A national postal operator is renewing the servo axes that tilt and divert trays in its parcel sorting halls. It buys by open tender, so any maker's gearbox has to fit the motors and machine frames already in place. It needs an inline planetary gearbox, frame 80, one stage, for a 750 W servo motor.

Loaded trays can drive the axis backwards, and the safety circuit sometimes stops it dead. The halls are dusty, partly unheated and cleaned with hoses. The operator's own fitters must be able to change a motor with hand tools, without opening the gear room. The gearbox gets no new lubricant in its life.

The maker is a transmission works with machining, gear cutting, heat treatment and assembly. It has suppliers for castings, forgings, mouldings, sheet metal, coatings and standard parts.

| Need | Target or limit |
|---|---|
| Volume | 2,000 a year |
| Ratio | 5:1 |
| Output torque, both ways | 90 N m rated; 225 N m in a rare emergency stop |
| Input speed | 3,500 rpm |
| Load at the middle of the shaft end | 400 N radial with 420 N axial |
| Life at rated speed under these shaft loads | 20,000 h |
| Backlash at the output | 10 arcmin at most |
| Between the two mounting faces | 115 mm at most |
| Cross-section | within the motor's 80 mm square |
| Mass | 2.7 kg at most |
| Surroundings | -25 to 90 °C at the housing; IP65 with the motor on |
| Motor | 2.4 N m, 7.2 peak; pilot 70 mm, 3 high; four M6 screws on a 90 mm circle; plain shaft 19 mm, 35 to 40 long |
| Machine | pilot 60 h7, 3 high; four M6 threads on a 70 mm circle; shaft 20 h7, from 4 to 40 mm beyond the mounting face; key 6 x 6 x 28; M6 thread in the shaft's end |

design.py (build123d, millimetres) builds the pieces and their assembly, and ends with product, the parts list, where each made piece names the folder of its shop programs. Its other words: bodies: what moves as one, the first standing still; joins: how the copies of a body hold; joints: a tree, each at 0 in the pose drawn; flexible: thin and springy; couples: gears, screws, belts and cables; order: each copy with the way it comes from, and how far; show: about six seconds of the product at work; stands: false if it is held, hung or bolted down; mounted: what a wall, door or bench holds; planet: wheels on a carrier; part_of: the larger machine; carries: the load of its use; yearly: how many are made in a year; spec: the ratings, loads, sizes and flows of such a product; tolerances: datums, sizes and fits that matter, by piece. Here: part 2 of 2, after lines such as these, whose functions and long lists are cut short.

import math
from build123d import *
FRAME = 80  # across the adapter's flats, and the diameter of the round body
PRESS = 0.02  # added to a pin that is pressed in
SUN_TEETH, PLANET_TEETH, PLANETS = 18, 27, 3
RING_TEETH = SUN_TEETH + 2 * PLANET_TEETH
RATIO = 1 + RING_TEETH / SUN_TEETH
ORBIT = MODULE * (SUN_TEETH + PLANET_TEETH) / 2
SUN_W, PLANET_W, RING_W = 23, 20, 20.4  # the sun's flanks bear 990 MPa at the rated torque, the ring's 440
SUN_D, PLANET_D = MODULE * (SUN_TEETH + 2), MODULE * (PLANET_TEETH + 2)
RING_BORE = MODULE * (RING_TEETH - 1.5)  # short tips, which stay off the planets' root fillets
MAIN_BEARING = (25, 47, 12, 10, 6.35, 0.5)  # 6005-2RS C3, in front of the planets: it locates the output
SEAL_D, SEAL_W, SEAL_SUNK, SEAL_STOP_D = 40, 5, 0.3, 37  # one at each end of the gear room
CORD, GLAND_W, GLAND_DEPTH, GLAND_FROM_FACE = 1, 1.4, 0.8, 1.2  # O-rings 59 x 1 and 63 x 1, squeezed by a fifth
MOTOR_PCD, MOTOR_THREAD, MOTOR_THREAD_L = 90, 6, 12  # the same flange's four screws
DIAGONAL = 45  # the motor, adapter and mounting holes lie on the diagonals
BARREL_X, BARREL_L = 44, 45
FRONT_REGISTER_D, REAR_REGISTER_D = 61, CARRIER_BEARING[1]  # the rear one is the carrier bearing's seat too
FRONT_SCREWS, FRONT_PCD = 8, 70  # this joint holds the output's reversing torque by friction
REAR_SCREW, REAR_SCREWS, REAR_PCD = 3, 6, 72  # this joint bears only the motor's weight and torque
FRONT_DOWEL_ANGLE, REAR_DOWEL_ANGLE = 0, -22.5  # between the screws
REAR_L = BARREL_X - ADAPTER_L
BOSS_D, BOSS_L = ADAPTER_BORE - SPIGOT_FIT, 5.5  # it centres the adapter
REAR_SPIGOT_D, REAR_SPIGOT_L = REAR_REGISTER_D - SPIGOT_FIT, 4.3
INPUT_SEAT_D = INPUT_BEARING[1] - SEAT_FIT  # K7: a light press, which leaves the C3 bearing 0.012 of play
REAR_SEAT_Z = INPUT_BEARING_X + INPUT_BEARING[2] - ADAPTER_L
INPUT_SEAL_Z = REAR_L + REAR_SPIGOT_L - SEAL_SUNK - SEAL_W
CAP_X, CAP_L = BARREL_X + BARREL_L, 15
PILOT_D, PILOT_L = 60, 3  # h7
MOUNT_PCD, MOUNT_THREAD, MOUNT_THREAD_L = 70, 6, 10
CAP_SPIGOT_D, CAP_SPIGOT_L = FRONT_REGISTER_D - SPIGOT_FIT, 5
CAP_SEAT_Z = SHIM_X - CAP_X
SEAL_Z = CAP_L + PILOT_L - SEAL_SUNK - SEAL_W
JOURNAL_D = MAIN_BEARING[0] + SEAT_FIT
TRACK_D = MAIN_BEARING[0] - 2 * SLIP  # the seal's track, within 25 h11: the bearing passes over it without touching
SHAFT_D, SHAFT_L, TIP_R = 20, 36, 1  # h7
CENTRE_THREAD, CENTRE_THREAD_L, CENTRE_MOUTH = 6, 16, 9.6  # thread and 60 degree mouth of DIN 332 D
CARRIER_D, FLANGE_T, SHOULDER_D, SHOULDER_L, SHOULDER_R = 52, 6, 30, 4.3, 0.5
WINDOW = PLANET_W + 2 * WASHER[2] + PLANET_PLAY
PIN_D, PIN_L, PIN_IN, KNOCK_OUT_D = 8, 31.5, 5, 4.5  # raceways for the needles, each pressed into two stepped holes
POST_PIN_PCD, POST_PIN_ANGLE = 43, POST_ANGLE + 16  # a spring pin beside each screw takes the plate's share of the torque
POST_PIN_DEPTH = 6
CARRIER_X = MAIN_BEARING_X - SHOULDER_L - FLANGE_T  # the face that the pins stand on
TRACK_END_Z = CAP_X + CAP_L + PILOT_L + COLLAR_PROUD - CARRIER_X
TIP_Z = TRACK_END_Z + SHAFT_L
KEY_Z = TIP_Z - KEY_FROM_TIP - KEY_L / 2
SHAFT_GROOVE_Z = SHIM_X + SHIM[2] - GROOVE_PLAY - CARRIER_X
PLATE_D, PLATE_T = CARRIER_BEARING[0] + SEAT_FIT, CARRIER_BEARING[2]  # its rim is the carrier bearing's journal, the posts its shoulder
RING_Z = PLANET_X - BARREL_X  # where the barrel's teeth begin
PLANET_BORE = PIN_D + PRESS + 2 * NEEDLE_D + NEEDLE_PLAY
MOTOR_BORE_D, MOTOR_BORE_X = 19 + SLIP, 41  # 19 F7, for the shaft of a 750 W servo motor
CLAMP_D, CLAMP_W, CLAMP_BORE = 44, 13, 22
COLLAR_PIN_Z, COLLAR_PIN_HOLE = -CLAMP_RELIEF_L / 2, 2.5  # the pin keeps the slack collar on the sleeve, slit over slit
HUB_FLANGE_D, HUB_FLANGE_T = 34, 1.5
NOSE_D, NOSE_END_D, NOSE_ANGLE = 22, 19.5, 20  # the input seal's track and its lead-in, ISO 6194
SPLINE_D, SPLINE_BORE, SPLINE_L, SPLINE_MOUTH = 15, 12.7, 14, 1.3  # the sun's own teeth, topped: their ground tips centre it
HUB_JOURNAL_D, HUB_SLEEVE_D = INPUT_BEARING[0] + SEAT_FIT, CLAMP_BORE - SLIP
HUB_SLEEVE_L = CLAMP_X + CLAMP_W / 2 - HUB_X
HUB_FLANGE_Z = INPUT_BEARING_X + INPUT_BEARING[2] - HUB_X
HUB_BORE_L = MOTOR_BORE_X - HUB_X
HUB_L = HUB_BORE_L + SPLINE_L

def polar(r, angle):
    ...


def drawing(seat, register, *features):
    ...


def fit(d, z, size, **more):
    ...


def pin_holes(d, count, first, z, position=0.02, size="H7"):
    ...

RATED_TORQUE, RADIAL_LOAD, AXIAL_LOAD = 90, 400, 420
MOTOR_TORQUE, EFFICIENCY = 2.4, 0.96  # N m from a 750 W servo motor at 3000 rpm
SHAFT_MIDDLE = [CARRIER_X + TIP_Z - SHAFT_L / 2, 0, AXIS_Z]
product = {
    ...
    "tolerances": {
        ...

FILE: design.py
        "Rear ring": drawing((*polar(REAR_PCD / 2, DIAGONAL), REAR_L), (REAR_SPIGOT_D / 2, 0, REAR_L + 0.8),
                             fit(REAR_SPIGOT_D, REAR_L + 0.8, "js6"), fit(BOSS_D, -BOSS_L / 2, "js6", position=0.025),
                             fit(INPUT_SEAT_D, REAR_SEAT_Z / 2, [-0.005, 0.015], position=0.025, ra=0.8),  # the middle of 47 K7
                             fit(SEAL_D, INPUT_SEAL_Z + 2, "H8", position=0.05),
                             fit(REAR_REGISTER_D - 2 * GLAND_DEPTH, REAR_L + GLAND_FROM_FACE + GLAND_W / 2, "js9"),
                             *pin_holes(REAR_PCD, 2, REAR_DOWEL_ANGLE, REAR_L - 2)),
        # Teeth ISO 1328 grade 7; both registers are ground from them, so that their run-out stays within the tips' position
        "Ring gear barrel": drawing((*polar(FRONT_PCD / 2, DIAGONAL), BARREL_L), (FRONT_REGISTER_D / 2, 0, BARREL_L - 3),
                                    fit(FRONT_REGISTER_D, BARREL_L - 3, "H6", ra=0.8), fit(REAR_REGISTER_D, RING_Z / 2, "H6", position=0.01, ra=0.8),
                                    {"at": [*polar(RING_BORE / 2, 180 / RING_TEETH), RING_Z + RING_W / 2], "size": "H8", "position": 0.02},
                                    *pin_holes(FRONT_PCD, 2, FRONT_DOWEL_ANGLE, BARREL_L - 2), *pin_holes(REAR_PCD, 2, REAR_DOWEL_ANGLE, 2)),
        "Front cap": drawing((*polar(FRONT_PCD / 2, DIAGONAL), 0), (CAP_SPIGOT_D / 2, 0, -3.5),
                             fit(CAP_SPIGOT_D, -3.5, "js6"), fit(MAIN_BEARING[1], CAP_SEAT_Z / 2, "JS6", position=0.025, ra=0.8),
                             fit(PILOT_D, CAP_L + 1, "h7", position=0.03), fit(SEAL_D, SEAL_Z + 2, "H8", position=0.05),
                             fit(FRONT_REGISTER_D - 2 * GLAND_DEPTH, -GLAND_FROM_FACE - GLAND_W / 2, "js9"),
                             *pin_holes(FRONT_PCD, 2, FRONT_DOWEL_ANGLE, 2)),
        "Carrier shaft": drawing((SHOULDER_D / 2 - 1, 0, FLANGE_T + SHOULDER_L), (JOURNAL_D / 2, 0, SHAFT_GROOVE_Z - 4),
                                 fit(JOURNAL_D, SHAFT_GROOVE_Z - 4, "js5", ra=0.4), fit(TRACK_D, TRACK_END_Z - 4, "js8", position=0.02, ra=0.4),
                                 fit(SHAFT_D, KEY_Z, "h7", position=0.02, ra=0.8),
                                 *pin_holes(2 * ORBIT, PLANETS, 0, PIN_IN / 2, 0.01, "JS5"),
                                 *pin_holes(POST_PIN_PCD, PLANETS, POST_PIN_ANGLE, POST_PIN_DEPTH / 2 - WINDOW, 0.05, "H12")),
        "Carrier plate": drawing((0, PLATE_D / 2 - 2, PLATE_T), (PLATE_D / 2, 0, PLATE_T / 2), fit(PLATE_D, PLATE_T / 2, "js6", ra=0.8),
                                 *pin_holes(2 * ORBIT, PLANETS, 0, PLATE_T - 2, 0.01, "JS5"),
                                 *pin_holes(POST_PIN_PCD, PLANETS, POST_PIN_ANGLE, PLATE_T / 2, 0.05, "H12")),
        "Planet pin": drawing((0, 0, 0), ((PIN_D + PRESS) / 2, 0, PIN_L / 2), fit(PIN_D + PRESS, PIN_L / 2, [-0.002, 0.002], ra=0.2)),
        # Sun and planets: teeth ISO 1328 grade 6, run-out 0.015 to the spline or bore; planets in sets of three within 0.003 of thickness
        "Planet gear": drawing((PLANET_BORE / 2 + 2, 0, 0), (PLANET_BORE / 2, 0, PLANET_W / 2), fit(PLANET_BORE, PLANET_W / 2, "JS5", ra=0.2)),
        "Sun gear": drawing((0, 0, 0), ((SPLINE_D + PRESS) / 2, 0, SPLINE_L / 2), fit(SPLINE_D + PRESS, SPLINE_L / 2, "js5", ra=0.4),
                            fit(SUN_D, SPLINE_L + SUN_W / 2, "h10", position=0.02)),
        "Input hub": drawing((HUB_FLANGE_D / 2 - 1, 0, HUB_FLANGE_Z), (HUB_JOURNAL_D / 2, 0, HUB_FLANGE_Z - 4),
                             fit(HUB_JOURNAL_D, HUB_FLANGE_Z - 4, [-0.008, 0.001], ra=0.4),  # 30 k5
                             fit(MOTOR_BORE_D, HUB_BORE_L - 4, "JS7", position=0.02), fit(HUB_SLEEVE_D, HUB_SLEEVE_L - 3, "js7"),
                             fit(SPLINE_D, HUB_L - SPLINE_L / 2, "JS7", position=0.02),
                             fit(NOSE_D, HUB_L - SPLINE_L / 2, "h9", position=0.02, ra=0.4)),
        "Clamp collar": drawing((CLAMP_D / 2 - 2, 0, -CLAMP_W / 2), (*polar(CLAMP_BORE / 2, DIAGONAL), COLLAR_PIN_Z),
                                {"at": [*polar(CLAMP_BORE / 2, DIAGONAL), COLLAR_PIN_Z], "size": "H7"}),
    },
    "spec": {
        "size": [CARRIER_X + TIP_Z, FRAME, FRAME],
        "grams": 2460,
        "ip": 65,  # with the motor on and its flange sealed
        "rpm": 3500,
        "celsius": [-25, 90],
        "mates": [["Front cap-1", f"PCD {MOUNT_PCD}"], ["Motor adapter-1", f"PCD {MOTOR_PCD}"], ["Carrier shaft-1", f"M{CENTRE_THREAD}"]],
        "work": [{"drive": "input", "by": "motor", "out": "output", "travel": 360 / RATIO,
                  "newtons": 1000 * MOTOR_TORQUE * RATIO * EFFICIENCY, "rated": 1000 * MOTOR_TORQUE}],
        "loads": [
            {"joint": "output", "newton_metres": RATED_TORQUE},
            {"on": "Carrier shaft-1", "newtons": RADIAL_LOAD, "way": [0, 0, -1], "at": SHAFT_MIDDLE},
            {"on": "Carrier shaft-1", "newtons": AXIAL_LOAD, "way": [-1, 0, 0], "at": SHAFT_MIDDLE},
        ],
    },
}
